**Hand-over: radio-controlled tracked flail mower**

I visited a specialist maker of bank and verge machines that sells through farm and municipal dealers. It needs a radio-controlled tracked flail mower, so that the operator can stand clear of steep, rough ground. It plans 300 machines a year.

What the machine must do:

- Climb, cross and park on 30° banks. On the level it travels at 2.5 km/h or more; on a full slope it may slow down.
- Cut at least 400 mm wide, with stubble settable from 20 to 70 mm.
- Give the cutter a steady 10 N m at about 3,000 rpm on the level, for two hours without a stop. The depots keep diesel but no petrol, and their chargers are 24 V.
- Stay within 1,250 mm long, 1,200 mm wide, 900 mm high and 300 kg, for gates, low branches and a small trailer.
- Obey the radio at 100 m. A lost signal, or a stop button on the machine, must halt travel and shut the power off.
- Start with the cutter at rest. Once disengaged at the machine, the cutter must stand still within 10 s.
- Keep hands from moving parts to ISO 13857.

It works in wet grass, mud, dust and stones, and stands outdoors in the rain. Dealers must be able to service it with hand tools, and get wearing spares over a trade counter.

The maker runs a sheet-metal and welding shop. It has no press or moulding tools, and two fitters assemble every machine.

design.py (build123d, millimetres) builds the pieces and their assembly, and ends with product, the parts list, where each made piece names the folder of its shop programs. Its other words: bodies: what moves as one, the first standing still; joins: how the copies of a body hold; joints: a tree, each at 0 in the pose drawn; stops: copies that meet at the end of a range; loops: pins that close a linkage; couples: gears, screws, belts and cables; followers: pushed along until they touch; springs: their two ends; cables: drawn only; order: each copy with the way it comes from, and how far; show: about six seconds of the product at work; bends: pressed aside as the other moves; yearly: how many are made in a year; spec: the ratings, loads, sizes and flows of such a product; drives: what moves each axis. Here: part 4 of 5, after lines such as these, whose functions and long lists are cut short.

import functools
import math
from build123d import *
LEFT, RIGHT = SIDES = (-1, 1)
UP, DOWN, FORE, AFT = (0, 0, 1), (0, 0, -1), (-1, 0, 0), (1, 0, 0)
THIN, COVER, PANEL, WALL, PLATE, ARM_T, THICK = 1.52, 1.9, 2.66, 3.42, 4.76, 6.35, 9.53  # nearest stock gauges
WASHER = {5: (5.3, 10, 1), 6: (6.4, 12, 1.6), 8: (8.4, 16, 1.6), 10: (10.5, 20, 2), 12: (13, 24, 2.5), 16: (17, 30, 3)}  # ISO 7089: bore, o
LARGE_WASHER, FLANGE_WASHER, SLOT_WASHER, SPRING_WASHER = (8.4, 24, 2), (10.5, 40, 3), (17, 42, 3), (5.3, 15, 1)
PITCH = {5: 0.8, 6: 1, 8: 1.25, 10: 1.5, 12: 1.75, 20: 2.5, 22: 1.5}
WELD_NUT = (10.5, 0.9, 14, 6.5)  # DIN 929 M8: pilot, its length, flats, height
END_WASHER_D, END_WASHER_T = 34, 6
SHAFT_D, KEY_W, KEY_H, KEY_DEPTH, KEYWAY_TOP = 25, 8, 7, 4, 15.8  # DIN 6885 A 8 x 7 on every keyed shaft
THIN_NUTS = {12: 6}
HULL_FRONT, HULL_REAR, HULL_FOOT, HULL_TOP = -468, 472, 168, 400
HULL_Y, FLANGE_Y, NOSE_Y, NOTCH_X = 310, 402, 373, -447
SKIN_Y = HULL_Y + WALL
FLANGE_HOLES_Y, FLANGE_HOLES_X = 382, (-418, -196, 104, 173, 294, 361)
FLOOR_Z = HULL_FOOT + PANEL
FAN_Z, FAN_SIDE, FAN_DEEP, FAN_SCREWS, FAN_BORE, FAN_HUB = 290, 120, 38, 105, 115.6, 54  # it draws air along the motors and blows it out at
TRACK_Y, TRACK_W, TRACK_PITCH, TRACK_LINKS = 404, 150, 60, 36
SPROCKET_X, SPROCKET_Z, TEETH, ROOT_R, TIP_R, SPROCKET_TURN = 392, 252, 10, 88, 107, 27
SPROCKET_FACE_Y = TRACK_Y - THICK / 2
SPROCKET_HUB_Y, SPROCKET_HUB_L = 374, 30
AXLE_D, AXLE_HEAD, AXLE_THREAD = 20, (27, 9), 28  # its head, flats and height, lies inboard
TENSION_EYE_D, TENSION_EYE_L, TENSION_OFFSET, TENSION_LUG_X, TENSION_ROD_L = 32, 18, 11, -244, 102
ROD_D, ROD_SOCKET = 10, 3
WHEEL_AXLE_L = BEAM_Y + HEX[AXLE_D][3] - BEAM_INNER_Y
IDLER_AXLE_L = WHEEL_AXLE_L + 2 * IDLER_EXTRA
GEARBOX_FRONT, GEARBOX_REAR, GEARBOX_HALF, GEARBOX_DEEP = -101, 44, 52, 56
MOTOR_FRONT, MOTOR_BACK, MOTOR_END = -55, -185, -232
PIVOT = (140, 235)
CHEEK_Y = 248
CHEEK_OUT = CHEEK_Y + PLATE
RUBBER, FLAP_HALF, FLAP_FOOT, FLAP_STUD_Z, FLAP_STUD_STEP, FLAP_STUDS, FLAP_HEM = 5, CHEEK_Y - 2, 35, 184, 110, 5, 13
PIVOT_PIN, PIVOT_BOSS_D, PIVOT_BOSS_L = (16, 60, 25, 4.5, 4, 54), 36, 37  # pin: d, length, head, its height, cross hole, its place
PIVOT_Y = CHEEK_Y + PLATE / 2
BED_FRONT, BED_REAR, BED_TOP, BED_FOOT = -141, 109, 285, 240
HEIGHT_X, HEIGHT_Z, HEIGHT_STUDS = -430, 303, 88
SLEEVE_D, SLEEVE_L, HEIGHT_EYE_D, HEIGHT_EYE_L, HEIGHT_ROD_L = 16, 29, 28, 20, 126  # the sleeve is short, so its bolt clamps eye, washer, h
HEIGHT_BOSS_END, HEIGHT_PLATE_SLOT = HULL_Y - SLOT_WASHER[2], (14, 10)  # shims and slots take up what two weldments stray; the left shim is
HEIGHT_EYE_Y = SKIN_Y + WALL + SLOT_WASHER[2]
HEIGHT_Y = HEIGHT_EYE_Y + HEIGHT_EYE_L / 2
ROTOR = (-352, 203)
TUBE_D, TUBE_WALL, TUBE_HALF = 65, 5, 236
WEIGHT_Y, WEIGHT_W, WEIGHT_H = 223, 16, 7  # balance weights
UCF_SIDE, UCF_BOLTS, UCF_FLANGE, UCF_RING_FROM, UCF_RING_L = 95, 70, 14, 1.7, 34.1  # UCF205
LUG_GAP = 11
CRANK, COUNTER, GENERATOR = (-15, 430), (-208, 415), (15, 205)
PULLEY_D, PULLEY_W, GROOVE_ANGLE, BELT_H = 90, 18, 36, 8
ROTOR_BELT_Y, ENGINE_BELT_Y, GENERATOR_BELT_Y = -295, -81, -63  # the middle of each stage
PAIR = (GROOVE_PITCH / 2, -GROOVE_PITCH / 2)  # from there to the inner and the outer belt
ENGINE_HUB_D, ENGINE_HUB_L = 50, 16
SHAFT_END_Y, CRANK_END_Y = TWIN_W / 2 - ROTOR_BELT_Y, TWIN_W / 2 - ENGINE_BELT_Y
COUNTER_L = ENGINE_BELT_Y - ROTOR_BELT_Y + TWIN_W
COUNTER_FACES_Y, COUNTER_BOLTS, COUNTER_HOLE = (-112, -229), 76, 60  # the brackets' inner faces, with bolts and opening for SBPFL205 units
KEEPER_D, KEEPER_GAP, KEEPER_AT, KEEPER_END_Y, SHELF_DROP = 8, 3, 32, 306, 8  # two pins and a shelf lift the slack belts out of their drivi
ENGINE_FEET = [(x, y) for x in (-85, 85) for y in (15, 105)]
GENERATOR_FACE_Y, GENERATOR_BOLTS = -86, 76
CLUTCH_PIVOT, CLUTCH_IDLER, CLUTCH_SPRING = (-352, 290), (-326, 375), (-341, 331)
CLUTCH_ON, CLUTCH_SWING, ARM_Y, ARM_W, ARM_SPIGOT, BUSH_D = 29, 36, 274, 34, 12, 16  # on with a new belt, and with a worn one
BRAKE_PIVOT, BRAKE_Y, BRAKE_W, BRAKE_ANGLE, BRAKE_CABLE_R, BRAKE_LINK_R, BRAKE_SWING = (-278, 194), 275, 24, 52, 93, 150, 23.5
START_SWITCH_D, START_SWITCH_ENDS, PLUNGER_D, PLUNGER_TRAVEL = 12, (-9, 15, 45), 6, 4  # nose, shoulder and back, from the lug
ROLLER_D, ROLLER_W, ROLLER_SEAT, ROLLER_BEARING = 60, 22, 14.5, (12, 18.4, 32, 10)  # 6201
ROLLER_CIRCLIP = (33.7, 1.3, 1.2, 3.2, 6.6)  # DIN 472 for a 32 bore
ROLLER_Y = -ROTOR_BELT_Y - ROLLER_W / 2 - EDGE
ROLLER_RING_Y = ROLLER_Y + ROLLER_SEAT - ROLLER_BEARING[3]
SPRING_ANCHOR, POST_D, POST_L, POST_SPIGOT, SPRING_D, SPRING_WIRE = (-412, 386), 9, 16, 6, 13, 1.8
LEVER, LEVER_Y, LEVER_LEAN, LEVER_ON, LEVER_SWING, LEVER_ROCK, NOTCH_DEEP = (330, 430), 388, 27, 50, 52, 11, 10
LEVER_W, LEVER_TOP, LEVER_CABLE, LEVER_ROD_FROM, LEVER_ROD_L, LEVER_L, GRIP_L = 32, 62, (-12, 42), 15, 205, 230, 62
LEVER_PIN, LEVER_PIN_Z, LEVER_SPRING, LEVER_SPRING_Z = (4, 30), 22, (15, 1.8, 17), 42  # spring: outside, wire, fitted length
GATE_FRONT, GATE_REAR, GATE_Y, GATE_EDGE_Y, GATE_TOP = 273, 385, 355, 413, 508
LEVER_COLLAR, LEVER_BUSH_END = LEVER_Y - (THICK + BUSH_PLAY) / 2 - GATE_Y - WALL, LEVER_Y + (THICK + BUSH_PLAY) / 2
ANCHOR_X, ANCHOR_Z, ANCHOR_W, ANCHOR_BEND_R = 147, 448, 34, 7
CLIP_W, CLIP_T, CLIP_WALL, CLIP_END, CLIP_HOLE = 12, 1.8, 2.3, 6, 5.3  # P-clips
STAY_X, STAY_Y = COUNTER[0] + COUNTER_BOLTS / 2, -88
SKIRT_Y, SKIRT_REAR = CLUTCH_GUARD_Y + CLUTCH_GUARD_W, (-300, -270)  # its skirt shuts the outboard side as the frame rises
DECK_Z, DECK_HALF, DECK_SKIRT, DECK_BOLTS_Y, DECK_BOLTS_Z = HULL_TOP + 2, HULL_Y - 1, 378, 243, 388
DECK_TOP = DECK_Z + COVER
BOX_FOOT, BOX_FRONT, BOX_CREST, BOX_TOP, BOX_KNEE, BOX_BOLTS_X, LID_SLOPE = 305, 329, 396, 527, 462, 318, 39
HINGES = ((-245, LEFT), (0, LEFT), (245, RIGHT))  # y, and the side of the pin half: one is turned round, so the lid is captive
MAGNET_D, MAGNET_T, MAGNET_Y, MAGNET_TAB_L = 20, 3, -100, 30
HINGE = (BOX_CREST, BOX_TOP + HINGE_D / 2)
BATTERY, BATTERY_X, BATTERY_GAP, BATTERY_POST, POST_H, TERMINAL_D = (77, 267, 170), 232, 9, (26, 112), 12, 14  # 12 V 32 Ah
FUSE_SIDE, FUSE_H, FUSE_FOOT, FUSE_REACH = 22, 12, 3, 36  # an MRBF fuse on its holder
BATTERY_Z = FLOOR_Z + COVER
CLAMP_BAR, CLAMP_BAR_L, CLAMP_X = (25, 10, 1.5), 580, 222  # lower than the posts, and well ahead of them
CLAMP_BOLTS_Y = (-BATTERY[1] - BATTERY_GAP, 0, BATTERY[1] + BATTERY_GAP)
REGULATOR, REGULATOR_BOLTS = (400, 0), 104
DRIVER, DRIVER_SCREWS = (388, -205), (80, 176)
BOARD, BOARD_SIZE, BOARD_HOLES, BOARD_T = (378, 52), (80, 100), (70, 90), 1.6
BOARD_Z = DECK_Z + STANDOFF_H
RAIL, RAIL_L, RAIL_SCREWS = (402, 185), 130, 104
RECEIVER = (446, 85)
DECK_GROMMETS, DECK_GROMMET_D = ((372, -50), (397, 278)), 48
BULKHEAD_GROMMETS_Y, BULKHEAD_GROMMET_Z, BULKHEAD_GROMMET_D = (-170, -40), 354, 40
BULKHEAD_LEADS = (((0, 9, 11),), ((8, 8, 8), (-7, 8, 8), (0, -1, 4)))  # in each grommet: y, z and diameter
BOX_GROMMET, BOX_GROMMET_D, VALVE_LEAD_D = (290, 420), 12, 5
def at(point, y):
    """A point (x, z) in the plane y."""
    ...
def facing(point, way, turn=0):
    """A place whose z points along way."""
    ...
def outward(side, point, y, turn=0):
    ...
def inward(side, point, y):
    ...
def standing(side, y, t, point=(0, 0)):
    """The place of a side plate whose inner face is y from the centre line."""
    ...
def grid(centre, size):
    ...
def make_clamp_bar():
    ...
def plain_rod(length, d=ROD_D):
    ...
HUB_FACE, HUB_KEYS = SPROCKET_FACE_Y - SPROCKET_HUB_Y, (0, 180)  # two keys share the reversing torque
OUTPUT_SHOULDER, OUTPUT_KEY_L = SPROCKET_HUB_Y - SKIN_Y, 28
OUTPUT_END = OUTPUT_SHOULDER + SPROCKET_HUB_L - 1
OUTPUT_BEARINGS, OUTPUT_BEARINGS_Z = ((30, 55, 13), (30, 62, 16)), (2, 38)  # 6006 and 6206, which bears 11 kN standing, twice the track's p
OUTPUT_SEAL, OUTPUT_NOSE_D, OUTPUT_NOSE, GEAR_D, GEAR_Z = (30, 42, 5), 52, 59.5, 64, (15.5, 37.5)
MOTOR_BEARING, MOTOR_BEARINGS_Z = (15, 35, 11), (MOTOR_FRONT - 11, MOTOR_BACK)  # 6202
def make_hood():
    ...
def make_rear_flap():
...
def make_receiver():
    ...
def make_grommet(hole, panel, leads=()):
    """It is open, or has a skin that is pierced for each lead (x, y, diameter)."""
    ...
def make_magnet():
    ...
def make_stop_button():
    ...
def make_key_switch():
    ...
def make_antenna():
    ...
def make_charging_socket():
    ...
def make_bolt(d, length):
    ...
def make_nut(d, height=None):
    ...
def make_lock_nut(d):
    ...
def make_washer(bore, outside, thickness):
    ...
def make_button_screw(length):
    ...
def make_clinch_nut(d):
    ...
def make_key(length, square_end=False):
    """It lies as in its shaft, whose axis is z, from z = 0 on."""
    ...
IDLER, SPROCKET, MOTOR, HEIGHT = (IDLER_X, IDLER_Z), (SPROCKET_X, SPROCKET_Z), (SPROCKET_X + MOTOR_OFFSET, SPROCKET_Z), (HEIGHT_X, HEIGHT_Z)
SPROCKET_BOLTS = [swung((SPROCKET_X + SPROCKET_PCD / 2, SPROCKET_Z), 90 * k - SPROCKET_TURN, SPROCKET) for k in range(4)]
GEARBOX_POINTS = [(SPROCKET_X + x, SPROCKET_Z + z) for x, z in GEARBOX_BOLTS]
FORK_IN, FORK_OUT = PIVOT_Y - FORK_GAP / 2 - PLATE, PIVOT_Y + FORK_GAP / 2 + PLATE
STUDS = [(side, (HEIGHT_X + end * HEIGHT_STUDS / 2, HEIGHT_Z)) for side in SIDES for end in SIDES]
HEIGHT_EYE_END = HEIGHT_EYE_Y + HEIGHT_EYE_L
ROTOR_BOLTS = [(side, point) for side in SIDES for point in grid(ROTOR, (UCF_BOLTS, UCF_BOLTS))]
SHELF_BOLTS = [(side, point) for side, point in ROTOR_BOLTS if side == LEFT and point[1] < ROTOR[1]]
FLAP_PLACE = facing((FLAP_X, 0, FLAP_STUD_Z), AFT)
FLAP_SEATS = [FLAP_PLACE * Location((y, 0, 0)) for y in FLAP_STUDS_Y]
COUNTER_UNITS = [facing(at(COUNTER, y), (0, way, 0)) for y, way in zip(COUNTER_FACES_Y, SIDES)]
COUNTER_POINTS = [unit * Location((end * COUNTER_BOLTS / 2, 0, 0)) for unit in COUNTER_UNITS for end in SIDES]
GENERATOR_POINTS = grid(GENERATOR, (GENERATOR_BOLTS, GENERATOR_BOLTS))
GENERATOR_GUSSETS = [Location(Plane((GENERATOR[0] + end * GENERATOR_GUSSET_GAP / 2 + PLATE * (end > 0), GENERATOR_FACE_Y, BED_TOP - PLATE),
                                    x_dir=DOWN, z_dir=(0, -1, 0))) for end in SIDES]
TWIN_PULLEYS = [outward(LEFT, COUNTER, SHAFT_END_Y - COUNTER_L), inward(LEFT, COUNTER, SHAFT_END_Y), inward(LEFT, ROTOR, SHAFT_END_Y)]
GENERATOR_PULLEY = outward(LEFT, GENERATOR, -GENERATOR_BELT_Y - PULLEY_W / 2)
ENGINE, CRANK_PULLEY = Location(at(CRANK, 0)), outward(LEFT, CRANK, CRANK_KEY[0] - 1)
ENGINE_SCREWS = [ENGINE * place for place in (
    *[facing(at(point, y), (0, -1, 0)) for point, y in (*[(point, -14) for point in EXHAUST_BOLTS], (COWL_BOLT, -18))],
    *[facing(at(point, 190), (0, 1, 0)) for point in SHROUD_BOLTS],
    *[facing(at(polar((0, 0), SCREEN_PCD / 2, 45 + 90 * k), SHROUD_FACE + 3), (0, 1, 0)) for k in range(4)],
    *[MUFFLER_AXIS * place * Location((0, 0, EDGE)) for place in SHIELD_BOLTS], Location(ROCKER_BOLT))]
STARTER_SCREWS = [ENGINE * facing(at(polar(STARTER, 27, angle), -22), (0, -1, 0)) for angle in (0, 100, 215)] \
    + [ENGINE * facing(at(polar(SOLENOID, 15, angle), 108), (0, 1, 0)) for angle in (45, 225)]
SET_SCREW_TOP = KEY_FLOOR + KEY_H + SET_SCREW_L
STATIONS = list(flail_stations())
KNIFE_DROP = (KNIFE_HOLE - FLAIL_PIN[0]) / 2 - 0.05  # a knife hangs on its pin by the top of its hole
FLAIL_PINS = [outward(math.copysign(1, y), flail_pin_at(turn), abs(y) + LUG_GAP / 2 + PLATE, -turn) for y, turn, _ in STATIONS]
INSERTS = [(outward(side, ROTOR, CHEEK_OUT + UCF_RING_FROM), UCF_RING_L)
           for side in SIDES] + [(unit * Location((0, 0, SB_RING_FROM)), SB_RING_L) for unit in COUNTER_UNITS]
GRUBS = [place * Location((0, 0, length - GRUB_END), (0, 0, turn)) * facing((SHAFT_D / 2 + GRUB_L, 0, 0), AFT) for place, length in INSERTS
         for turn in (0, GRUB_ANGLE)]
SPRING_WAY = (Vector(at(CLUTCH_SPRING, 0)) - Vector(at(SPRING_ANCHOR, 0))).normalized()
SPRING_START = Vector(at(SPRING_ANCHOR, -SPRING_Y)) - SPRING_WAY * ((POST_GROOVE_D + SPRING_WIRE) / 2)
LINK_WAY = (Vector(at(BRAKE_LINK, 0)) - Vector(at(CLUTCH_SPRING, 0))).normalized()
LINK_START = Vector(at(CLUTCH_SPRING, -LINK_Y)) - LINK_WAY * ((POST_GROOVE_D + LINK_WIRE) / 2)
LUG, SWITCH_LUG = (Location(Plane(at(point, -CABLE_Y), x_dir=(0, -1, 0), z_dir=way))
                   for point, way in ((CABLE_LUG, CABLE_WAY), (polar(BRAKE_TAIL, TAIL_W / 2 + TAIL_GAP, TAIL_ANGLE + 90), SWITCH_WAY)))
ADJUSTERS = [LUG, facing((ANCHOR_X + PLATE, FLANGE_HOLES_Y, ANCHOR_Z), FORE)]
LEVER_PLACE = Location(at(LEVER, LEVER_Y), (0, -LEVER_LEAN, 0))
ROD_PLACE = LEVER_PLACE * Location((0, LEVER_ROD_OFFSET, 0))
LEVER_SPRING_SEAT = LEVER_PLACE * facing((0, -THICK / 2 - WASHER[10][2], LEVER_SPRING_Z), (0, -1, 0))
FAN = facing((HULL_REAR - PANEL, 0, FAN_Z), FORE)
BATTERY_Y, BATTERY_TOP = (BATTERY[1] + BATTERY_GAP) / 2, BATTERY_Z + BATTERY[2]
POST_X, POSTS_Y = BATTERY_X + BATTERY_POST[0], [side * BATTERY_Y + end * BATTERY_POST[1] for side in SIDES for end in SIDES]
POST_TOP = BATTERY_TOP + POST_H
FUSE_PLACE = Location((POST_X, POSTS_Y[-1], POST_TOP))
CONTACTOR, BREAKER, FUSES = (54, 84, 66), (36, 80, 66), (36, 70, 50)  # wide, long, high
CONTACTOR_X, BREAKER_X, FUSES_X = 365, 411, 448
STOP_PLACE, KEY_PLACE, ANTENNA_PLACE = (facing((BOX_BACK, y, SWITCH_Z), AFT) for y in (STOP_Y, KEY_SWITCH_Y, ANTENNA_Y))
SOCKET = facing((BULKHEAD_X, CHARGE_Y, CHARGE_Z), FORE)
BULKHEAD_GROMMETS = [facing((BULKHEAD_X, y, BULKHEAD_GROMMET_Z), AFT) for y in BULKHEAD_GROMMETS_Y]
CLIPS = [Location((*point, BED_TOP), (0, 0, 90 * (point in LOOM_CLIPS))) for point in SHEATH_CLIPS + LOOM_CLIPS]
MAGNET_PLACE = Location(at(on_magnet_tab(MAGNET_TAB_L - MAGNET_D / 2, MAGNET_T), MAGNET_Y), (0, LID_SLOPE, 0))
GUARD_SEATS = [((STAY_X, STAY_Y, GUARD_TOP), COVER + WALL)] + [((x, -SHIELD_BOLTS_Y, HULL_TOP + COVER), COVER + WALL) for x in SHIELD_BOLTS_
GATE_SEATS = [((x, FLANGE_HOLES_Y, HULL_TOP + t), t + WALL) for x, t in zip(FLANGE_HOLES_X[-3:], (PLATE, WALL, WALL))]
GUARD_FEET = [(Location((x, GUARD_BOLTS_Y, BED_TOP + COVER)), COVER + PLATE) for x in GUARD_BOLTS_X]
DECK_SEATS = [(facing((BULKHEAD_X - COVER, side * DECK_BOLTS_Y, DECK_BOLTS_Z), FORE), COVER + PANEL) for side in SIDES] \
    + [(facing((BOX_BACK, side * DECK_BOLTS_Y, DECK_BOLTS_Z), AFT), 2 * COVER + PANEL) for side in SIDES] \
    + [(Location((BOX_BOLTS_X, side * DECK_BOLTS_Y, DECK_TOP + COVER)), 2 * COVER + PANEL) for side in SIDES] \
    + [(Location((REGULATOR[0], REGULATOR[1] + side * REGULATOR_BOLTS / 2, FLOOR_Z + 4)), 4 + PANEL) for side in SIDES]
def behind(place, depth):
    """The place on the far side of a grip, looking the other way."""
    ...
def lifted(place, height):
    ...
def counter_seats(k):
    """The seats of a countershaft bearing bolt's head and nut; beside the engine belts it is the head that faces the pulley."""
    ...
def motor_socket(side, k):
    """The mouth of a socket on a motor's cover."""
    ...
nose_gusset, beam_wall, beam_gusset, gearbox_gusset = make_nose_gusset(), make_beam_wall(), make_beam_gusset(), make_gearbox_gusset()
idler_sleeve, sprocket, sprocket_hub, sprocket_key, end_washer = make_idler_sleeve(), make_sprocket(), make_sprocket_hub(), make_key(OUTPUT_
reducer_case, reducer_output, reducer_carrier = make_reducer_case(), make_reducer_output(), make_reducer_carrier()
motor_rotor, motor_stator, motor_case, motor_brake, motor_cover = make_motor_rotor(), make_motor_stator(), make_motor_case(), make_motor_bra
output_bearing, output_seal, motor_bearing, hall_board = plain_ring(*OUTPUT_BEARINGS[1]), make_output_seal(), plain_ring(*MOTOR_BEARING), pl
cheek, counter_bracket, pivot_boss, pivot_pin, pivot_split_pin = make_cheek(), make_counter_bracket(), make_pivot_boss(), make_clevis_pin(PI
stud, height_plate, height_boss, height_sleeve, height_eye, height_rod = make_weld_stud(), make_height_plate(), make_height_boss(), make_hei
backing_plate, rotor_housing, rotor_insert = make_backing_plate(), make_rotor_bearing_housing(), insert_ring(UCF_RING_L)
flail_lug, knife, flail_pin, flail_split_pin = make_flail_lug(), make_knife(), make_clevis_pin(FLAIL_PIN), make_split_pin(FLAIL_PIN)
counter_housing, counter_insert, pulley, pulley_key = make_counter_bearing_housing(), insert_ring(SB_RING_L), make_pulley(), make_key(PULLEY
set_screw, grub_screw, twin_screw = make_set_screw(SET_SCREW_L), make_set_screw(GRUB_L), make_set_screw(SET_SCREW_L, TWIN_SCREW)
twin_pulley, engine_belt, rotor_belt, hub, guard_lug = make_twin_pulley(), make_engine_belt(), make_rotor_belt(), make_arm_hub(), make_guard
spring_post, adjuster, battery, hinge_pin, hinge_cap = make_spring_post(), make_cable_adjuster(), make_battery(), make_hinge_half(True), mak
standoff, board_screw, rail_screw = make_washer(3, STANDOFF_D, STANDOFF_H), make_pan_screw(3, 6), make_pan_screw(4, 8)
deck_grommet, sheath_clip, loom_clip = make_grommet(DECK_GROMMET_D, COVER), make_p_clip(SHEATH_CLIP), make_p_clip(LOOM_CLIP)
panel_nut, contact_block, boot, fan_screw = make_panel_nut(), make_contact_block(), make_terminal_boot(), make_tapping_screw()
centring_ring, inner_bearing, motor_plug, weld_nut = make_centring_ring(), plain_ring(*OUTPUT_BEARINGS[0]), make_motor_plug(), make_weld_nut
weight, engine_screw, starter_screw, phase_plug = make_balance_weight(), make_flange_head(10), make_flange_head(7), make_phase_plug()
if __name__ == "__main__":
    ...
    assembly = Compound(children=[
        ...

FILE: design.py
        *[outward(side, SPROCKET, SKIN_Y + OUTPUT_BEARINGS_Z[0]) * inner_bearing for side in SIDES],  # Inner output bearing
        *[outward(side, SPROCKET, SKIN_Y + OUTPUT_BEARINGS_Z[1]) * output_bearing for side in SIDES],  # Output bearing
        *[outward(side, SPROCKET, SKIN_Y + OUTPUT_NOSE - OUTPUT_SEAL[2]) * output_seal for side in SIDES],  # Output seal
        *[outward(side, MOTOR, SKIN_Y) * reducer_carrier for side in SIDES],  # Reducer carrier
        *[outward(side, MOTOR, SKIN_Y) * motor_rotor for side in SIDES],  # Motor rotor
        *[outward(side, MOTOR, SKIN_Y) * motor_stator for side in SIDES],  # Motor stator
        *[outward(side, MOTOR, SKIN_Y) * motor_case for side in SIDES],  # Motor case
        *[outward(side, MOTOR, SKIN_Y + z) * motor_bearing for side in SIDES for z in MOTOR_BEARINGS_Z],  # Motor bearing
        *[outward(side, MOTOR, SKIN_Y + MOTOR_BACK + MOTOR_BEARING[2]) * hall_board for side in SIDES],  # Hall sensor board
        *[outward(side, MOTOR, SKIN_Y) * motor_brake for side in SIDES],  # Motor brake
        *[outward(side, MOTOR, SKIN_Y) * motor_cover for side in SIDES],  # Motor cover
        *[motor_socket(side, 0) * phase_plug for side in SIDES],  # Phase plug
        *[motor_socket(side, k) * motor_plug for side in SIDES for k in (1, 2)],  # Motor plug
        *[outward(side, point, SKIN_Y + GEARBOX_DEEP) * make_bolt(8, 70) for side in SIDES for point in GEARBOX_POINTS],  # Gearbox bolt
        *[inward(side, point, HULL_Y) * weld_nut for side in SIDES for point in GEARBOX_POINTS],  # Gearbox nut
        *[outward(side, SPROCKET, SKIN_Y + OUTPUT_END - OUTPUT_KEY_L, SPROCKET_TURN + turn) * sprocket_key for side in SIDES for turn in HUB_KEYS],  # Sprocket key
        *[outward(side, SPROCKET, SPROCKET_HUB_Y, SPROCKET_TURN) * sprocket_hub for side in SIDES],  # Sprocket hub
        *[outward(side, SPROCKET, SPROCKET_FACE_Y, SPROCKET_TURN) * sprocket for side in SIDES],  # Sprocket
        *[outward(side, point, SPROCKET_FACE_Y + THICK) * make_bolt(10, 20) for side in SIDES for point in SPROCKET_BOLTS],  # Sprocket bolt
        *[outward(side, SPROCKET, SPROCKET_HUB_Y + SPROCKET_HUB_L) * end_washer for side in SIDES],  # End washer
        *[outward(side, SPROCKET, SPROCKET_HUB_Y + SPROCKET_HUB_L + END_WASHER_T) * make_bolt(10, 25) for side in SIDES],  # Hub bolt

        Location() * make_hood(),  # Hood
        *[standing(side, CHEEK_Y, PLATE) * cheek for side in SIDES],  # Cheek
        Location() * make_engine_bed(),  # Engine bed
        *[Location((0, y, 0)) * counter_bracket for y in (COUNTER_FACES_Y[0] + PLATE, COUNTER_FACES_Y[1])],  # Countershaft bracket
        Location(at(GENERATOR, GENERATOR_FACE_Y + PLATE)) * make_generator_bracket(),  # Generator bracket
        *[place * beam_gusset for place in GENERATOR_GUSSETS],  # Beam gusset
        *[outward(side, PIVOT, PIVOT_Y - PIVOT_BOSS_L / 2) * pivot_boss for side in SIDES],  # Pivot boss
        *[inward(side, PIVOT, FORK_IN) * pivot_pin for side in SIDES],  # Pivot pin
        *[outward(side, PIVOT, FORK_OUT) * make_washer(*WASHER[16]) for side in SIDES],  # Pivot washer
        *[inward(side, PIVOT, FORK_IN) * pivot_split_pin for side in SIDES],  # Pivot split pin
        *[outward(side, point, CHEEK_OUT) * stud for side, point in STUDS],  # Weld stud
        *[standing(side, CHEEK_OUT, THICK, HEIGHT) * height_plate for side in SIDES],  # Height plate
        *[outward(side, HEIGHT, CHEEK_OUT + THICK) * height_boss for side in SIDES],  # Height boss
        *[outward(side, point, CHEEK_OUT + THICK) * make_washer(*WASHER[8]) for side, point in STUDS],  # Stud washer
        *[outward(side, point, CHEEK_OUT + THICK + WASHER[8][2]) * make_lock_nut(8) for side, point in STUDS],  # Stud nut
        *[seat * stud for seat in FLAP_SEATS],  # Flap stud
        FLAP_PLACE * make_flap_strip(),  # Flap strip
        lifted(FLAP_PLACE, PANEL) * make_rear_flap(),  # Rear flap
        *[lifted(seat, PANEL + RUBBER) * make_washer(*LARGE_WASHER) for seat in FLAP_SEATS],  # Flap washer
        *[lifted(seat, PANEL + RUBBER + LARGE_WASHER[2]) * make_lock_nut(8) for seat in FLAP_SEATS],  # Flap nut
        *[outward(side, HEIGHT, HEIGHT_BOSS_END) * make_washer(*SLOT_WASHER) for side in SIDES],  # Height shim
        *[outward(side, HEIGHT, HEIGHT_BOSS_END) * height_sleeve for side in SIDES],  # Height sleeve
        *[outward(side, HEIGHT, SKIN_Y + WALL) * make_washer(*SLOT_WASHER) for side in SIDES],  # Slot washer
        *[outward(side, HEIGHT, HEIGHT_EYE_END) * make_washer(*WASHER[12]) for side in SIDES],  # Sleeve washer
        *[outward(side, HEIGHT, HEIGHT_EYE_END + WASHER[12][2]) * make_bolt(12, 55) for side in SIDES],  # Sleeve bolt
        *[outward(side, HEIGHT, HEIGHT_EYE_Y, 90) * height_eye for side in SIDES],  # Height eye
        *[Location((HEIGHT_X, side * HEIGHT_Y, HEIGHT_Z + HEIGHT_EYE_D / 2 - ROD_SOCKET)) * height_rod for side in SIDES],  # Height rod
        *[Location((HEIGHT_X, side * HEIGHT_Y, HULL_TOP)) * make_washer(*FLANGE_WASHER) for side in SIDES],  # Height washer
        *[Location((HEIGHT_X, side * HEIGHT_Y, HULL_TOP + FLANGE_WASHER[2])) * make_lock_nut(10) for side in SIDES],  # Height nut

        outward(LEFT, ROTOR, 0) * make_rotor_tube(),  # Rotor tube
        outward(LEFT, ROTOR, TUBE_HALF) * make_drive_stub(),  # Drive stub
        outward(RIGHT, ROTOR, TUBE_HALF) * make_idle_stub(),  # Idle stub
        *[Location(at(ROTOR, y + face), (0, turn, 0)) * flail_lug for y, turn, _ in STATIONS for face in (-LUG_GAP / 2, LUG_GAP / 2 + PLATE)],  # Flail lug
        *[Location(at(ROTOR, side * WEIGHT_Y + PLATE * (side > 0)), (0, STATIONS[-(side > 0)][1], 0)) * weight for side in SIDES],  # Balance weight
        *[Location(at(flail_pin_at(turn), y), (0, hang, hand)) * Location((0, 0, -KNIFE_DROP)) * knife for y, turn, hang in STATIONS for hand in (180, 0)],  # Knife
        *[place * flail_pin for place in FLAIL_PINS],  # Flail pin
        *[behind(place, LUG_GAP + 2 * PLATE) * make_washer(*WASHER[10]) for place in FLAIL_PINS],  # Flail washer
        *[place * flail_split_pin for place in FLAIL_PINS],  # Flail split pin
        *[standing(side, CHEEK_Y - PLATE, PLATE, ROTOR) * backing_plate for side in SIDES],  # Backing plate
        *[outward(side, ROTOR, CHEEK_OUT) * rotor_housing for side in SIDES],  # Rotor bearing housing
        *[place * rotor_insert for place, _ in INSERTS[:2]],  # Rotor bearing ring
        *[outward(side, point, CHEEK_OUT + UCF_FLANGE) * make_bolt(10, 35) for side, point in ROTOR_BOLTS if (side, point) not in SHELF_BOLTS],  # Rotor bearing bolt
        Location(at(ROTOR, -CHEEK_OUT - UCF_FLANGE)) * make_belt_shelf(),  # Belt shelf
        *[outward(side, point, CHEEK_OUT + UCF_FLANGE + COVER) * make_bolt(10, 40) for side, point in SHELF_BOLTS],  # Shelf bolt
        *[inward(side, point, CHEEK_Y - PLATE) * make_lock_nut(10) for side, point in ROTOR_BOLTS],  # Rotor bearing nut

        outward(LEFT, COUNTER, SHAFT_END_Y - COUNTER_L) * make_countershaft(),  # Countershaft
        *[unit * counter_housing for unit in COUNTER_UNITS],  # Countershaft bearing housing
        *[place * counter_insert for place, _ in INSERTS[2:]],  # Countershaft bearing ring
        *[place * grub_screw for place in GRUBS],  # Grub screw
        *[counter_seats(k)[0] * make_bolt(8, 25) for k in range(len(COUNTER_POINTS))],  # Countershaft bearing bolt
        *[counter_seats(k)[1] * make_lock_nut(8) for k in range(len(COUNTER_POINTS))],  # Countershaft bearing nut
        behind(TWIN_PULLEYS[0], 0) * end_washer,  # End washer
        behind(TWIN_PULLEYS[0], END_WASHER_T) * make_bolt(10, 20),  # Countershaft bolt
        *[place * twin_pulley for place in TWIN_PULLEYS],  # Twin pulley
        GENERATOR_PULLEY * pulley,  # Pulley
        *[place * pulley_key for place in (*TWIN_PULLEYS, GENERATOR_PULLEY)],  # Pulley key
        *[place * facing((SET_SCREW_TOP, 0, TWIN_GROOVES[0]), AFT) * twin_screw for place in TWIN_PULLEYS],  # Twin set screw
        GENERATOR_PULLEY * facing((SET_SCREW_TOP, 0, PULLEY_W / 2), AFT) * set_screw,  # Set screw
        CRANK_PULLEY * make_engine_pulley(),  # Engine pulley
        lifted(CRANK_PULLEY, 1) * make_key(CRANK_KEY[1]),  # Engine key
        CRANK_PULLEY * facing((SET_SCREW_TOP, 0, ENGINE_HUB_L / 2), AFT) * set_screw,  # Set screw

        *[Location((0, ENGINE_BELT_Y + offset, 0)) * engine_belt for offset in PAIR],  # Engine belt
        Location((0, GENERATOR_BELT_Y, 0)) * make_generator_belt(),  # Generator belt
        *[Location((0, ROTOR_BELT_Y + offset, 0)) * rotor_belt for offset in PAIR],  # Rotor belt
        inward(LEFT, UPPER_KEEPER, KEEPER_END_Y) * make_upper_keeper(),  # Upper keeper
        inward(LEFT, LOWER_KEEPER, KEEPER_END_Y) * make_lower_keeper(),  # Lower keeper
        facing(at(GENERATOR, GENERATOR_FACE_Y), (0, 1, 0)) * make_generator_case(),  # Generator case
        facing(at(GENERATOR, GENERATOR_FACE_Y), (0, 1, 0)) * make_generator_rotor(),  # Generator rotor
        *[facing(at(point, GENERATOR_FACE_Y + PLATE), (0, 1, 0)) * make_washer(*WASHER[8]) for point in GENERATOR_POINTS],  # Generator washer
        *[facing(at(point, GENERATOR_FACE_Y + PLATE + WASHER[8][2]), (0, 1, 0)) * make_bolt(8, 20) for point in GENERATOR_POINTS],  # Generator bolt

        ENGINE * make_crankcase(),  # Crankcase
        outward(LEFT, CRANK, 0) * make_crankshaft(),  # Crankshaft
        ENGINE * make_back_plate(),  # Engine back plate
        ENGINE * make_fan_shroud(),  # Fan shroud
        outward(RIGHT, CRANK, SHROUD_FACE) * make_air_screen(),  # Air screen
        ENGINE * make_fuel_tank(),  # Fuel tank
        ENGINE * Location((*FILLER, TANK[2][1] + 8)) * make_fuel_cap(),  # Fuel cap
        ENGINE * make_muffler(),  # Muffler
        ENGINE * Location((*CLEANER, 0)) * make_air_cleaner(),  # Air cleaner
        ENGINE * make_starter_motor(),  # Starter motor
        ENGINE * make_solenoid_cap(),  # Solenoid cap
        ENGINE * make_cylinder_cowl(),  # Cylinder cowl
        ENGINE * make_injection_pipe(),  # Injection pipe
        ENGINE * make_decompressor(),  # Decompressor
        ENGINE * facing(FUEL_VALVE, (0, 1, 0)) * make_fuel_valve(),  # Fuel valve
        ENGINE * Location(OIL_PLUG) * make_oil_plug(),  # Oil plug
        ENGINE * lifted(facing(DIPSTICK, DIPSTICK_WAY), DIPSTICK_NECK) * make_dipstick(),  # Dipstick
        *[place * engine_screw for place in ENGINE_SCREWS],  # Engine screw
        *[place * starter_screw for place in STARTER_SCREWS],  # Starter screw
        *[facing((CRANK[0] + x, y, BED_TOP - PLATE), DOWN) * make_washer(*WASHER[10]) for x, y in ENGINE_FEET],  # Engine washer
        *[facing((CRANK[0] + x, y, BED_TOP - PLATE - WASHER[10][2]), DOWN) * make_bolt(10, 25) for x, y in ENGINE_FEET],  # Engine bolt

        outward(LEFT, CLUTCH_PIVOT, CHEEK_OUT) * make_arm_post(),  # Arm post
        outward(LEFT, BRAKE_PIVOT, CHEEK_OUT) * make_brake_post(),  # Brake post
        *[outward(LEFT, point, CHEEK_OUT + arm_post_length(y)) * make_washer(*LARGE_WASHER) for point, y in ARM_PIVOTS],  # Arm washer
        *[outward(LEFT, point, CHEEK_OUT + arm_post_length(y) + LARGE_WASHER[2]) * make_bolt(8, 12) for point, y in ARM_PIVOTS],  # Arm bolt
        *[outward(LEFT, point, y) * hub for point, y in ARM_PIVOTS],  # Arm hub
        Location((0, -ARM_Y, 0)) * make_clutch_arm(),  # Clutch arm
        outward(LEFT, CLUTCH_IDLER, ARM_Y + ARM_T) * make_roller_spacer(),  # Roller spacer
        outward(LEFT, CLUTCH_IDLER, ROLLER_RING_Y) * make_bearing_inner(ROLLER_BEARING),  # Roller bearing inner ring
        outward(LEFT, CLUTCH_IDLER, ROLLER_RING_Y) * make_bearing_outer(ROLLER_BEARING),  # Roller bearing outer ring
        outward(LEFT, CLUTCH_IDLER, ROLLER_Y) * make_clutch_roller(),  # Clutch roller
        outward(LEFT, CLUTCH_IDLER, ROLLER_Y + ROLLER_SEAT) * make_bolt(12, 35),  # Roller bolt
        inward(LEFT, CLUTCH_IDLER, ARM_Y) * make_nut(12, THIN_NUTS[12]),  # Roller nut
        inward(LEFT, CLUTCH_IDLER, ROLLER_RING_Y) * make_circlip(ROLLER_CIRCLIP),  # Roller circlip
        outward(LEFT, SPRING_ANCHOR, CHEEK_OUT) * spring_post,  # Spring post
        inward(LEFT, CLUTCH_SPRING, ARM_Y) * spring_post,  # Spring post
        facing(SPRING_START, SPRING_WAY, 90) * make_clutch_spring(),  # Clutch spring
        Location((0, -BRAKE_Y, 0)) * make_brake_arm(),  # Brake arm
        inward(LEFT, BRAKE_LINK, BRAKE_Y) * make_link_post(),  # Link post
        facing(LINK_START, LINK_WAY, 90) * make_link_spring(),  # Link spring
        outward(LEFT, BRAKE_SHOE, BRAKE_Y + ARM_T) * make_brake_shoe(),  # Brake shoe
        outward(LEFT, BRAKE_SHOE, BRAKE_Y + ARM_T + SHOE_L) * make_button_screw(20),  # Shoe screw
        SWITCH_LUG * make_switch_lug(),  # Switch lug
        SWITCH_LUG * make_start_switch(),  # Start switch
        SWITCH_LUG * make_switch_plunger(),  # Start switch plunger
        *[seat * make_nut(12, THIN_NUTS[12]) for seat in (lifted(SWITCH_LUG, PLATE), behind(SWITCH_LUG, 0))],  # Start switch nut
        LUG * make_cable_lug(),  # Cable lug
        Location((ANCHOR_X, FLANGE_HOLES_Y, HULL_TOP)) * make_cable_anchor(),  # Cable anchor
        *[lifted(place, PLATE / 2) * adjuster for place in ADJUSTERS],  # Cable adjuster
        *[seat * make_nut(6) for place in ADJUSTERS for seat in (lifted(place, PLATE), behind(place, 0))],  # Adjuster nut
        *[place * sheath_clip for place in CLIPS[:2]],  # Sheath clip
        *[place * loom_clip for place in CLIPS[2:]],  # Loom clip
        *[lifted(place, CLIP_T) * make_washer(*WASHER[5]) for place in CLIPS],  # Clip washer
        *[lifted(place, CLIP_T + WASHER[5][2]) * make_bolt(5, 16) for place in CLIPS],  # Clip bolt
        *[behind(place, PLATE) * make_lock_nut(5) for place in CLIPS],  # Clip nut
        Location() * make_lever_gate(),  # Lever gate
        *[Location(seat) * make_bolt(8, 20) for seat, _ in GATE_SEATS],  # Gate bolt
        *[behind(Location(seat), grip) * make_lock_nut(8) for seat, grip in GATE_SEATS],  # Gate nut
        outward(RIGHT, LEVER, GATE_Y + WALL) * make_lever_bush(),  # Lever bush
        outward(RIGHT, LEVER, LEVER_BUSH_END) * make_washer(*WASHER[10]),  # Lever washer
        outward(RIGHT, LEVER, LEVER_BUSH_END + WASHER[10][2]) * make_bolt(10, 55),  # Lever bolt
        inward(RIGHT, LEVER, GATE_Y) * make_lock_nut(10),  # Lever nut
        LEVER_PLACE * Location((0, THICK / 2, 0)) * make_lever_plate(),  # Lever plate
        lifted(ROD_PLACE, LEVER_ROD_FROM) * make_lever_rod(),  # Lever rod
        lifted(ROD_PLACE, LEVER_L - GRIP_L) * make_grip(),  # Lever grip
        ROD_PLACE * facing((-LEVER_PIN[1] / 2, 0, LEVER_PIN_Z), AFT) * plain_rod(LEVER_PIN[1], LEVER_PIN[0]),  # Lever pin
        behind(LEVER_SPRING_SEAT, 0) * make_washer(*WASHER[10]),  # Fork washer
        LEVER_SPRING_SEAT * make_lever_spring(),  # Lever spring
        lifted(LEVER_SPRING_SEAT, LEVER_SPRING[2]) * make_washer(*SPRING_WASHER),  # Spring washer
        lifted(LEVER_SPRING_SEAT, LEVER_SPRING[2] + SPRING_WASHER[2]) * make_bolt(5, 30),  # Spring screw

        Location() * make_belt_guard(),  # Belt guard
        Location((STAY_X, 0, 0)) * make_guard_stay(),  # Guard stay
        Location() * make_pulley_shield(),  # Pulley shield
        *[seat * make_bolt(6, 16) for seat, _ in GUARD_FEET],  # Guard bolt
        *[behind(seat, grip) * make_clinch_nut(6) for seat, grip in GUARD_FEET],  # Guard clinch nut
        *[Location(seat) * make_bolt(6, 16) for seat, _ in GUARD_SEATS],  # Guard bolt
        *[behind(Location(seat), grip) * make_lock_nut(6) for seat, grip in GUARD_SEATS],  # Guard nut
        Location() * make_clutch_guard(),  # Clutch guard
        standing(LEFT, SKIRT_Y, THIN) * make_guard_skirt(),  # Guard skirt
        *[lifted(seat, -COVER - PLATE) * guard_lug for seat in CLUTCH_GUARD_SEATS],  # Guard lug
        *[seat * make_bolt(6, 16) for seat in CLUTCH_GUARD_SEATS],  # Guard bolt
        *[behind(seat, COVER + PLATE) * make_clinch_nut(6) for seat in CLUTCH_GUARD_SEATS],  # Guard clinch nut
        Location() * make_battery_cover(),  # Battery cover
        Location() * make_deck(),  # Deck
        Location() * make_box_front(),  # Box front
        Location() * make_box_shell(),  # Box shell
        Location() * make_gutter(),  # Gutter
        *[outward(side, HINGE, side * y) * hinge_pin for y, side in HINGES],  # Hinge pin half
        *[inward(side, HINGE, side * y) * hinge_cap for y, side in HINGES],  # Hinge cap half
        lid_place() * make_lid(),  # Lid
        Location((0, MAGNET_Y, 0)) * make_magnet_tab(),  # Magnet tab
        MAGNET_PLACE * make_magnet(),  # Lid magnet
        *[seat * make_bolt(6, 12) for seat, _ in DECK_SEATS],  # Deck bolt
        *[behind(seat, grip) * make_clinch_nut(6) for seat, grip in DECK_SEATS],  # Deck clinch nut

        *[Location((BATTERY_X, side * BATTERY_Y, BATTERY_Z)) * battery for side in SIDES],  # Battery
        FUSE_PLACE * make_terminal_fuse(),  # Battery fuse
        lifted(FUSE_PLACE, FUSE_FOOT) * make_bolt(6, 12),  # Fuse bolt
        FUSE_PLACE * make_fuse_cover(),  # Fuse cover
        *[Location((POST_X, y, POST_TOP)) * make_washer(*WASHER[6]) for y in POSTS_Y[:-1]],  # Terminal washer
        *[Location((POST_X, y, POST_TOP + WASHER[6][2])) * make_bolt(6, 10) for y in POSTS_Y[:-1]],  # Terminal bolt
        *[Location((POST_X, y, POST_TOP), (0, 0, -math.copysign(90, y))) * boot for y in POSTS_Y[:-1]],  # Terminal boot
        Location((CLAMP_X, 0, BATTERY_TOP + CLAMP_BAR[1] / 2)) * make_clamp_bar(),  # Clamp bar
        *[Location((CLAMP_X, y, BATTERY_TOP + CLAMP_BAR[1])) * make_bolt(8, 200) for y in CLAMP_BOLTS_Y],  # Clamp bolt
        *[facing((CLAMP_X, y, HULL_FOOT), DOWN) * make_lock_nut(8) for y in CLAMP_BOLTS_Y],  # Clamp nut
        FAN * make_fan_frame(),  # Fan frame
        FAN * make_fan_rotor(),  # Fan rotor
        *[facing((HULL_REAR, y, z), AFT) * fan_screw for y, z in grid((0, FAN_Z), (FAN_SCREWS, FAN_SCREWS))],  # Fan screw
        Location((*REGULATOR, FLOOR_Z)) * make_regulator(),  # Regulator
        Location((*DRIVER, DECK_TOP)) * make_driver(),  # Motor driver
        Location((*RAIL, DECK_TOP)) * make_din_rail(),  # DIN rail
        Location((CONTACTOR_X, RAIL[1], DECK_TOP)) * rail_unit(*CONTACTOR),  # Contactor
        Location((BREAKER_X, RAIL[1], DECK_TOP)) * rail_unit(*BREAKER, toggles=2),  # Breaker
        Location((FUSES_X, RAIL[1], DECK_TOP)) * rail_unit(*FUSES),  # Fuse block
        *[facing((*point, DECK_Z), DOWN) * make_clinch_nut(4) for point in DECK_CLINCHES],  # Switchgear clinch nut
        *[Location((*point, DECK_TOP + foot)) * rail_screw for point, foot in zip(DECK_CLINCHES, (3, 3, 3, 3, 1, 1))],  # Switchgear screw
        *[Location((*point, DECK_Z)) * standoff for point in grid(BOARD, BOARD_HOLES)],  # Standoff
        Location((*BOARD, BOARD_Z)) * make_control_board(),  # Control board
        *[Location((*point, BOARD_Z + BOARD_T)) * board_screw for point in grid(BOARD, BOARD_HOLES)],  # Board screw
        Location((*RECEIVER, DECK_TOP)) * make_receiver(),  # Receiver
        STOP_PLACE * make_stop_button(),  # Stop button
        STOP_PLACE * contact_block,  # Stop button contacts
        behind(STOP_PLACE, COVER) * panel_nut,  # Stop button nut
        KEY_PLACE * make_key_switch(),  # Key switch
        KEY_PLACE * contact_block,  # Key switch contacts
        behind(KEY_PLACE, COVER) * panel_nut,  # Key switch nut
        ANTENNA_PLACE * make_antenna(),  # Antenna
        behind(ANTENNA_PLACE, COVER) * panel_nut,  # Antenna nut
        *[Location((*point, DECK_Z)) * deck_grommet for point in DECK_GROMMETS],  # Deck grommet
        BULKHEAD_GROMMETS[0] * make_grommet(BULKHEAD_GROMMET_D, PANEL, BULKHEAD_LEADS[0]),  # Generator grommet
        BULKHEAD_GROMMETS[1] * make_grommet(BULKHEAD_GROMMET_D, PANEL, BULKHEAD_LEADS[1]),  # Starter grommet
        facing((BOX_FRONT, *BOX_GROMMET), AFT) * make_grommet(BOX_GROMMET_D, COVER, [(0, 0, VALVE_LEAD_D)]),  # Box grommet
        SOCKET * make_charging_socket(),  # Charging socket
        behind(SOCKET, PANEL) * panel_nut,  # Charging socket nut
    ])


# ---------------------------------------------------------------- pieces

RED, BLACK, ZINC, YELLOW_ZINC = "#e5281e paint", "black paint", "zinc steel", "#c9b878 zinc steel"
S235, S355, C45, CRMO = "mild steel S235", "structural steel S355", "steel C45", "alloy steel 42CrMo4"
STAINLESS, SPRING_STEEL, EPDM, PHENOLIC = "stainless steel 304", "spring steel", "rubber EPDM", "bakelite"
GEARMOTOR = "brushless motor 24 V 750 W, 3000 rpm loaded and 4000 light, with planetary gearbox 35:1, Hall sensors and 4 N m spring brake"
DIESEL = "diesel engine 178F, sold as 9 hp, 4 kW continuous, with 24 V electric start only, fixed air screen and 24 V fuel valve"
ALTERNATOR = "permanent-magnet generator 28 V 1500 W, three-phase"
UCF205, SBPFL205 = "four-bolt flange bearing UCF205 for a 25 shaft", "pressed-steel flange bearing SBPFL205 for a 25 shaft"
BEARING_6204, BEARING_6201 = "sealed ball bearing 6204-2RS, 20 x 47 x 14", "sealed ball bearing 6201-2RS, 12 x 32 x 10"
STOP, KEY_SWITCH = "emergency stop switch for a 22 hole, latching mushroom, 2 NC, 24 V 10 A", "key switch for a 22 hole, on-off, 24 V 10 A"
BULLET_HINGE, CHARGER = "weld-on barrel hinge, 10 across and 50 long", "charging socket with cap for a 22 hole, 2 poles, 30 V 15 A, IP67"
WELD_STUD = "weld stud M8 x 25, ISO 13918 PT, steel 4.8, copper plated"
START_SWITCH, TUB_FAN = "plunger limit switch M12 x 1, 1 NO, 24 V 10 A, IP67, with leads", "axial fan 120 x 120 x 38, 24 V 7 W, 185 m3/h, IP55"
ANTENNA, SKIN_GROMMET = "puck antenna 2.4 GHz for a 22 hole, IP67, with coaxial lead", "rubber grommet with a skin, for a 40 hole in 2.7 mm sheet"


def thread(male, d, start, end):
    return {"male": male, "d": d, "pitch": PITCH[d], "from": list(start), "to": list(end)}


def along_z(male, d, *spans):
    return [thread(male, d, (0, 0, a), (0, 0, b)) for a, b in spans]


def made(material, finish, *names, **more):
    return {name: {"folder": name.lower().replace(" ", "_"), "material": material, "finish": finish, **more} for name in names}


def standard(size, *names, finish=YELLOW_ZINC):
    return {name: {"bought": size, "finish": finish} for name in names}


def bought(name, unit, finish, material, grams, **more):
    return {name: {"bought": unit, "finish": finish, "material": material, "grams": grams, **more}}


def belt(name, inside):
    return bought(name, f"V-belt A, 13 x 8, inside length {inside}, cogged, aramid cord", "black rubber", "rubber", inside // 9, flexible=True)


def belt_pair(name, size, length, kind):
    return bought(name, f"narrow V-belt {size}, 9 x 8, effective length {length}, {kind}, aramid cord, one of a matched pair", "black rubber", "rubber",
                  length // 14, flexible=True)


def grub_threads(length):
    ways = [(math.cos(math.radians(turn)), math.sin(math.radians(turn))) for turn in (0, GRUB_ANGLE)]
    return [thread(False, 6, *[(x * d / 2, y * d / 2, length - GRUB_END) for d in (INSERT_RIM, SHAFT_D)]) for x, y in ways]


BARREL, RING_NUT = along_z(True, 22, (-13, 0)), along_z(False, 22, (0, 6))
TENSION_PLAIN, HEIGHT_PLAIN = 7, 28  # unthreaded lengths at the eye screws' roots
PIECES = {
    **made(S235, RED, "Tub", "Left hull side", "Right hull side", "Left doubler", "Right doubler", "Nose gusset", "Left beam", "Right beam",
           "Beam wall", "Beam gusset", "Gearbox gusset", "Tension lug",
           "Cross tube", "Deck rail", "Battery tray", "Pivot lug", "Hood", "Cheek", "Engine bed", "Countershaft bracket", "Generator bracket",
           "Pivot boss", "Cable lug", "Spring post", "Switch lug", "Upper keeper", "Lower keeper", "Gutter",
           "Belt guard", "Pulley shield", "Clutch guard", "Guard skirt", "Guard lug", "Battery cover", "Deck", "Box front", "Box shell", "Magnet tab", "Lid"),
    **made(S235, RED, "Arm post", threads=along_z(False, 8, (arm_post_length(ARM_Y), arm_post_length(ARM_Y) - ARM_THREAD))),
    **made(S235, RED, "Brake post", threads=along_z(False, 8, (arm_post_length(BRAKE_Y), arm_post_length(BRAKE_Y) - ARM_THREAD))),
    **made(S235, BLACK, "Idler hub", "Idler disc", "Clamp bar", "Height plate", "Clutch arm", "Lever gate", "Guard stay", "Rotor tube", "Drive stub",
           "Idle stub", "Flail lug", "Balance weight", "Brake arm", "Arm hub", "Link post", "Belt shelf", "Flap strip"),
    **made(S235, BLACK, "Height boss", threads=along_z(False, 12, (HEIGHT_BOSS_L, HEIGHT_BOSS_L - HEIGHT_BOSS_THREAD))),
    **made(S235, ZINC, "Bearing spacer", "Wall spacer", "Idler sleeve", "Tension eye", "Height eye", "Height sleeve", "Backing plate", "Lever bush",
           "Roller spacer", "Clutch roller", "Lever plate"),
    **made(S355, BLACK, "Cable anchor"),
    **made(CRMO, ZINC, "Lever rod", threads=[{"male": False, "d": 5, "pitch": PITCH[5], "from": [0, -ROD_D / 2, LEVER_SPRING_Z - LEVER_ROD_FROM],
                                              "to": [0, ROD_D / 2, LEVER_SPRING_Z - LEVER_ROD_FROM]}]),
    **made(S235, "blackened steel", "End washer"),
    **made(S235, ZINC, "Tension rod", threads=along_z(True, ROD_D, (TENSION_ROD_L, TENSION_PLAIN))),
    **made(S235, ZINC, "Height rod", threads=along_z(True, ROD_D, (HEIGHT_ROD_L, HEIGHT_PLAIN))),
    **made(C45, "blackened steel", "Wheel axle", threads=along_z(True, AXLE_D, (WHEEL_AXLE_L, WHEEL_AXLE_L - AXLE_THREAD))),
    **made(C45, "blackened steel", "Idler axle", threads=along_z(True, AXLE_D, (IDLER_AXLE_L, IDLER_AXLE_L - AXLE_THREAD))),
    **made(C45, ZINC, "Countershaft"),
    **made(C45, "blackened steel", "Sprocket", "Sprocket hub", "Knife", "Pulley", "Twin pulley", "Engine pulley"),
    **made("cast iron", BLACK, "Road wheel"),
    **made(SPRING_STEEL, ZINC, "Clutch spring", "Link spring"),
    **made(STAINLESS, "stainless steel", "Lever spring"),
    **made(EPDM, "black rubber", "Rear flap", "Centring ring"),
    **made(PHENOLIC, "brown plastic", "Brake shoe"),
    **made("FR4", "green plastic", "Control board"),

    **bought("Track", f"rubber track {TRACK_W} x {TRACK_PITCH} x {TRACK_LINKS} with steel cores", "#26272a rubber", "rubber", 11500, flexible=True),
    **belt_pair("Engine belt", "3VX265", 673, "cogged"), **belt("Generator belt", 686), **belt_pair("Rotor belt", "3V320", 813, "wrapped for clutching"),
    **bought("Reducer case", GEARMOTOR, BLACK, "aluminium", 2300),
    **bought("Reducer output", GEARMOTOR, "steel", "steel", 950, threads=along_z(False, 10, (OUTPUT_END, OUTPUT_END - 26))),
    **bought("Reducer carrier", GEARMOTOR, "steel", "steel", 800),
    **bought("Inner output bearing", GEARMOTOR, "steel", "steel", 115),
    **bought("Output bearing", GEARMOTOR, "steel", "steel", 200),
    **bought("Output seal", GEARMOTOR, "black rubber", "rubber NBR", 8),
    **bought("Motor rotor", GEARMOTOR, "steel", "steel", 1200),
    **bought("Motor stator", GEARMOTOR, "copper", "steel", 2100),
    **bought("Motor case", GEARMOTOR, BLACK, "aluminium", 700),
    **bought("Motor bearing", GEARMOTOR, "steel", "steel", 45),
    **bought("Hall sensor board", GEARMOTOR, "green plastic", "FR4", 12),
    **bought("Motor brake", GEARMOTOR, "blackened steel", "steel", 800),
    **bought("Motor cover", GEARMOTOR, BLACK, "aluminium", 190),
    **bought("Phase plug", "keyed push-pull power plug, 26 across, 3 x 50 A, 100 A peak, IP67", "black plastic", "PA6", 30),
    **bought("Motor plug", "keyed push-pull cable plug, 16 across, 7 x 3 A, IP67", "black plastic", "PA6", 8),
    **bought("Crankcase", DIESEL, "aluminium", "aluminium", 17000,
             threads=[thread(False, 10, (x, y, ENGINE_FOOT), (x, y, ENGINE_FOOT + 21)) for x, y in ENGINE_FEET]),
    **bought("Crankshaft", DIESEL, "steel", "steel", 10300),
    **bought("Engine back plate", DIESEL, "black plastic", "steel", 700),
    **bought("Fan shroud", DIESEL, "#d9202a paint", "steel", 1100),
    **bought("Air screen", DIESEL, BLACK, "steel", 600),
    **bought("Fuel tank", DIESEL, "#d9202a paint", "steel", 1200),
    **bought("Fuel cap", DIESEL, "black plastic", "PA6", 50),
    **bought("Muffler", DIESEL, "#222224 paint", "steel", 1500),
    **bought("Air cleaner", DIESEL, BLACK, "steel", 700),
    **bought("Starter motor", DIESEL, "aluminium", "steel", 2300),
    **bought("Solenoid cap", DIESEL, "black plastic", "PA6", 40),
    **bought("Cylinder cowl", DIESEL, "aluminium", "steel", 100),
    **bought("Injection pipe", DIESEL, ZINC, "steel", 60),
    **bought("Decompressor", DIESEL, "#d9202a paint", "steel", 20),
    **bought("Fuel valve", DIESEL, BLACK, "steel", 150),
    **bought("Oil plug", DIESEL, "orange plastic", "PA6", 5),
    **bought("Dipstick", DIESEL, "orange plastic", "PA6", 10),
    **bought("Engine screw", DIESEL, ZINC, "steel", 5),
    **bought("Starter screw", DIESEL, ZINC, "steel", 2),
    **bought("Generator case", ALTERNATOR, "aluminium", "aluminium", 4400,
             threads=[thread(False, 8, (x, y, 0), (x, y, -17)) for x, y in grid((0, 0), (GENERATOR_BOLTS, GENERATOR_BOLTS))]),
    **bought("Generator rotor", ALTERNATOR, "steel", "steel", 2000),
    **bought("Rotor bearing housing", UCF205, "#2f5f4a paint", "cast iron", 745),

    **bought("Rotor bearing ring", UCF205, "steel", "steel", 86, threads=grub_threads(UCF_RING_L)),
    **bought("Countershaft bearing housing", SBPFL205, ZINC, "steel", 190),
    **bought("Countershaft bearing ring", SBPFL205, "steel", "steel", 70, threads=grub_threads(SB_RING_L)),
    **bought("Wheel bearing outer ring", BEARING_6204, "steel", "steel", 72),
    **bought("Wheel bearing inner ring", BEARING_6204, "steel", "steel", 34),
    **bought("Roller bearing outer ring", BEARING_6201, "steel", "steel", 25),
    **bought("Roller bearing inner ring", BEARING_6201, "steel", "steel", 12),
    **bought("Circlip", "bore circlip DIN 472 47 x 1.75, groove 49.5 x 1.85", "blackened steel", "spring steel", 6.5, flexible=True),
    **bought("Roller circlip", "bore circlip DIN 472 32 x 1.2, groove 33.7 x 1.3", "blackened steel", "spring steel", 2.3, flexible=True),
    **bought("Pivot pin", "clevis pin ISO2341 B 16 x 60, 4 mm cross hole, zinc-plated", ZINC, "steel", 110),
    **bought("Pivot split pin", "split pin 4 x 25, ISO 1234", ZINC, "mild steel", 3, set=True),
    **bought("Flail pin", "clevis pin ISO2341 B 10 x 30, 3.2 mm cross hole, case-hardened to 58 HRC, zinc-plated and baked", YELLOW_ZINC, "steel", 26),
    **bought("Flail split pin", "split pin 3.2 x 20, ISO 1234", ZINC, "mild steel", 1.5, set=True),
    **bought("Weld stud", WELD_STUD, YELLOW_ZINC, "steel", 9, threads=along_z(True, 8, (25, 2))),
    **bought("Flap stud", WELD_STUD, YELLOW_ZINC, "steel", 9, threads=along_z(True, 8, (25, 2))),
    **bought("Gearbox nut", "hexagon weld nut M8, DIN 929", RED, "steel", 6, threads=along_z(False, 8, (-WELD_NUT[1], WELD_NUT[3]))),
    **bought("Sprocket key", "shaft key 8 x 7 x 28, DIN 6885 form AB", "steel", C45, 12),
    **bought("Pulley key", "shaft key 8 x 7 x 18, DIN 6885 form A", "steel", C45, 7),
    **bought("Engine key", "shaft key 8 x 7 x 40, DIN 6885 form A", "steel", C45, 17),
    **bought("Arm washer", "large washer ISO7093 M8, 8.4 x 24 x 2", YELLOW_ZINC, "steel", 6),
    **bought("Flap washer", "large washer ISO7093 M8, 8.4 x 24 x 2", YELLOW_ZINC, "steel", 6),
    **bought("Height washer", "repair washer 10.5 x 40 x 3", YELLOW_ZINC, "steel", 28),
    **bought("Slot washer", "washer 17 x 42 x 3", YELLOW_ZINC, "steel", 27),
    **bought("Height shim", "shim washer 17 x 42 x 3, chosen from 1 to 5 thick", YELLOW_ZINC, "steel", 27),
    **bought("Spring washer", "large washer ISO7093 M5, 5.3 x 15 x 1", ZINC, "steel", 1.2),
    **bought("Hinge pin half", BULLET_HINGE, RED, "steel", 18),
    **bought("Hinge cap half", BULLET_HINGE, RED, "steel", 10),
    **bought("Lever grip", "push-on grip for 10 mm rod", "#e4dcc8 rubber", "TPE", 8),
    **bought("Cable adjuster", "Bowden cable adjuster M6 x 32", ZINC, "steel", 10, threads=along_z(True, 6, (-16, 16))),
    **bought("Battery", "sealed lead-acid battery 12 V 32 Ah", "black plastic", "ABS", 9600,
             threads=[thread(False, 6, *[(BATTERY_POST[0], end * BATTERY_POST[1], BATTERY[2] + z) for z in (POST_H, 0)]) for end in SIDES]),
    **bought("Battery fuse", "battery terminal fuse MRBF 58 V 150 A, on a holder with an insulated stud and nut", "red plastic", "PA6", 90),
    **bought("Fuse cover", "push-on cover for a terminal fuse holder", "red rubber", "rubber", 14),
    **bought("Terminal boot", "push-on battery terminal boot", "black rubber", "rubber", 8),
    **bought("Start switch", START_SWITCH, ZINC, "zinc", 60, threads=[{**thread(True, 12, (0, 0, START_SWITCH_ENDS[0]), (0, 0, START_SWITCH_ENDS[1])), "pitch": 1}]),
    **bought("Start switch plunger", START_SWITCH, "stainless steel", "stainless steel", 3),
    **bought("Fan frame", TUB_FAN, "black plastic", "PBT-GF30", 180),
    **bought("Fan rotor", TUB_FAN, "dark grey plastic", "PBT-GF30", 124),
    **bought("Regulator", "three-phase MOSFET rectifier and charge regulator 28 V 55 A", "aluminium", "aluminium", 700),
    **bought("Motor driver", "two-channel brushless motor driver 24 V, 2 x 40 A, 2 x 100 A peak, with fan", "blue paint", "aluminium", 900),
    **bought("DIN rail", "top-hat rail EN 60715 35 x 7.5", ZINC, "steel", 40),
    **bought("Contactor", "DC contactor 24 V coil, 100 A, rail mounted", "grey plastic", "PA6", 350),
    **bought("Breaker", "two-pole DC circuit breaker 100 A, rail mounted", "white plastic", "PA6", 250),
    **bought("Fuse block", "two-pole fuse block 125 A with three separate ways, blade fuses of 80, 15 and 10 A, rail mounted", "grey plastic", "PA6", 130),
    **bought("Receiver", "radio receiver 2.4 GHz, 6 channels, 5 V, with fail-safe and a stop relay, 1 NO, 24 V 5 A", "black plastic", "ABS", 20),
    **bought("Stop button", STOP, "red plastic", "PA6", 25, threads=BARREL),
    **bought("Stop button contacts", STOP, "grey plastic", "PA6", 30),
    **bought("Stop button nut", STOP, "black plastic", "PA6", 2, threads=RING_NUT),
    **bought("Key switch", KEY_SWITCH, "chrome", "zinc", 40, threads=BARREL),
    **bought("Key switch contacts", KEY_SWITCH, "grey plastic", "PA6", 30),
    **bought("Key switch nut", KEY_SWITCH, "black plastic", "PA6", 2, threads=RING_NUT),
    **bought("Antenna", ANTENNA, "black plastic", "PA6", 40, threads=BARREL),
    **bought("Antenna nut", ANTENNA, "black plastic", "PA6", 2, threads=RING_NUT),
    **bought("Sheath clip", "lined steel cable clip for a bundle of 5, M5 bolt", ZINC, "steel", 5),
    **bought("Loom clip", "lined steel cable clip for a bundle of 12, M5 bolt", ZINC, "steel", 7),
    **bought("Deck grommet", "rubber grommet for a 48 hole in 2 mm sheet", "black rubber", "rubber", 6, flexible=True),
    **bought("Generator grommet", SKIN_GROMMET, "black rubber", "rubber", 5, flexible=True),
    **bought("Starter grommet", SKIN_GROMMET, "black rubber", "rubber", 5, flexible=True),
    **bought("Box grommet", "rubber grommet with a skin, for a 12 hole in 2 mm sheet", "black rubber", "rubber", 1, flexible=True),
    **bought("Charging socket", CHARGER, "#2f6fd8 plastic", "PA6", 25, threads=BARREL),
    **bought("Charging socket nut", CHARGER, "black plastic", "PA6", 2, threads=RING_NUT),

    **standard("ISO7040 M20", "Axle lock nut", finish=ZINC),
    **standard("ISO4032 M10", "Tension nut", "Tension jam nut"), **standard("ISO4032 M6", "Adjuster nut"),
    **standard("ISO7040 M10", "Height nut", "Rotor bearing nut", "Lever nut"),
    **standard("ISO7040 M8", "Flap nut", "Stud nut", "Countershaft bearing nut", "Gate nut", "Clamp nut"),
    **standard("ISO7040 M6", "Guard nut"), **standard("ISO7040 M5", "Clip nut"), **standard("ISO4035 M12", "Roller nut"),
    **standard("ISO4017 M5x16", "Clip bolt"), **standard("ISO7089 M5", "Clip washer"), **standard("ISO7089 M8", "Generator washer", "Stud washer"),
    **standard("MAGNET 20x3", "Lid magnet", finish="chrome"),
    **standard("ISO4035 M12x1", "Start switch nut", finish=ZINC), **standard("ISO2338 4x30", "Lever pin", finish="stainless steel"),
    **standard("ISO4017 M5x30", "Spring screw"), **standard("ISO7380 M6x20", "Shoe screw"), **standard("ISO4017 M10x40", "Shelf bolt"),
    **standard("TAPPING 5.5x13", "Fan screw", finish=ZINC),
    **standard("ISO4017 M12x55", "Sleeve bolt"), **standard("ISO4017 M12x35", "Roller bolt"),
    **standard("ISO4017 M10x55", "Lever bolt"), **standard("ISO4017 M8x12", "Arm bolt"), **standard("ISO4017 M10x35", "Rotor bearing bolt"),
    **standard("ISO4017 M10x25", "Hub bolt", finish="blackened steel"), **standard("ISO4017 M10x25", "Engine bolt"),
    **standard("ISO4017 M10x20", "Sprocket bolt", "Countershaft bolt"),
    **standard("ISO4017 M8x200", "Clamp bolt"), **standard("ISO4017 M8x70", "Gearbox bolt"), **standard("ISO4017 M8x25", "Countershaft bearing bolt"),
    **standard("ISO4017 M8x20", "Generator bolt", "Gate bolt"), **standard("ISO4017 M6x16", "Guard bolt"), **standard("ISO4017 M6x12", "Deck bolt"),
    **standard("ISO7089 M16", "Pivot washer"), **standard("ISO7089 M12", "Sleeve washer"),
    **standard("ISO7089 M10", "Flail washer", "Engine washer", "Lever washer", "Fork washer"),
    **standard("ISO4026 M6x10", "Set screw", finish="blackened steel"), **standard("ISO4026 M6x6", "Grub screw", finish="blackened steel"),
    **standard("ISO4026 M5x10", "Twin set screw", finish="blackened steel"),
    **standard("ISO4017 M6x12", "Fuse bolt"), **standard("ISO4017 M6x10", "Terminal bolt"), **standard("ISO7089 M6", "Terminal washer"),
    **standard("ISO7045 M4x8", "Switchgear screw", finish=ZINC), **standard("ISO7045 M3x6", "Board screw", finish=ZINC),
    **standard("CLINCH M6", "Deck clinch nut", "Guard clinch nut", finish=ZINC), **standard("CLINCH M4", "Switchgear clinch nut", finish=ZINC),
    **standard("STANDOFF M3x10", "Standoff", finish=ZINC),
}


# ---------------------------------------------------------------- bodies, joins and joints

HAND = {LEFT: "left", RIGHT: "right"}
FORWARD_TURN, BACKWARD_TURN = [0, -1, 0], [0, 1, 0]  # as a wheel turns when the machine drives forward, and against it
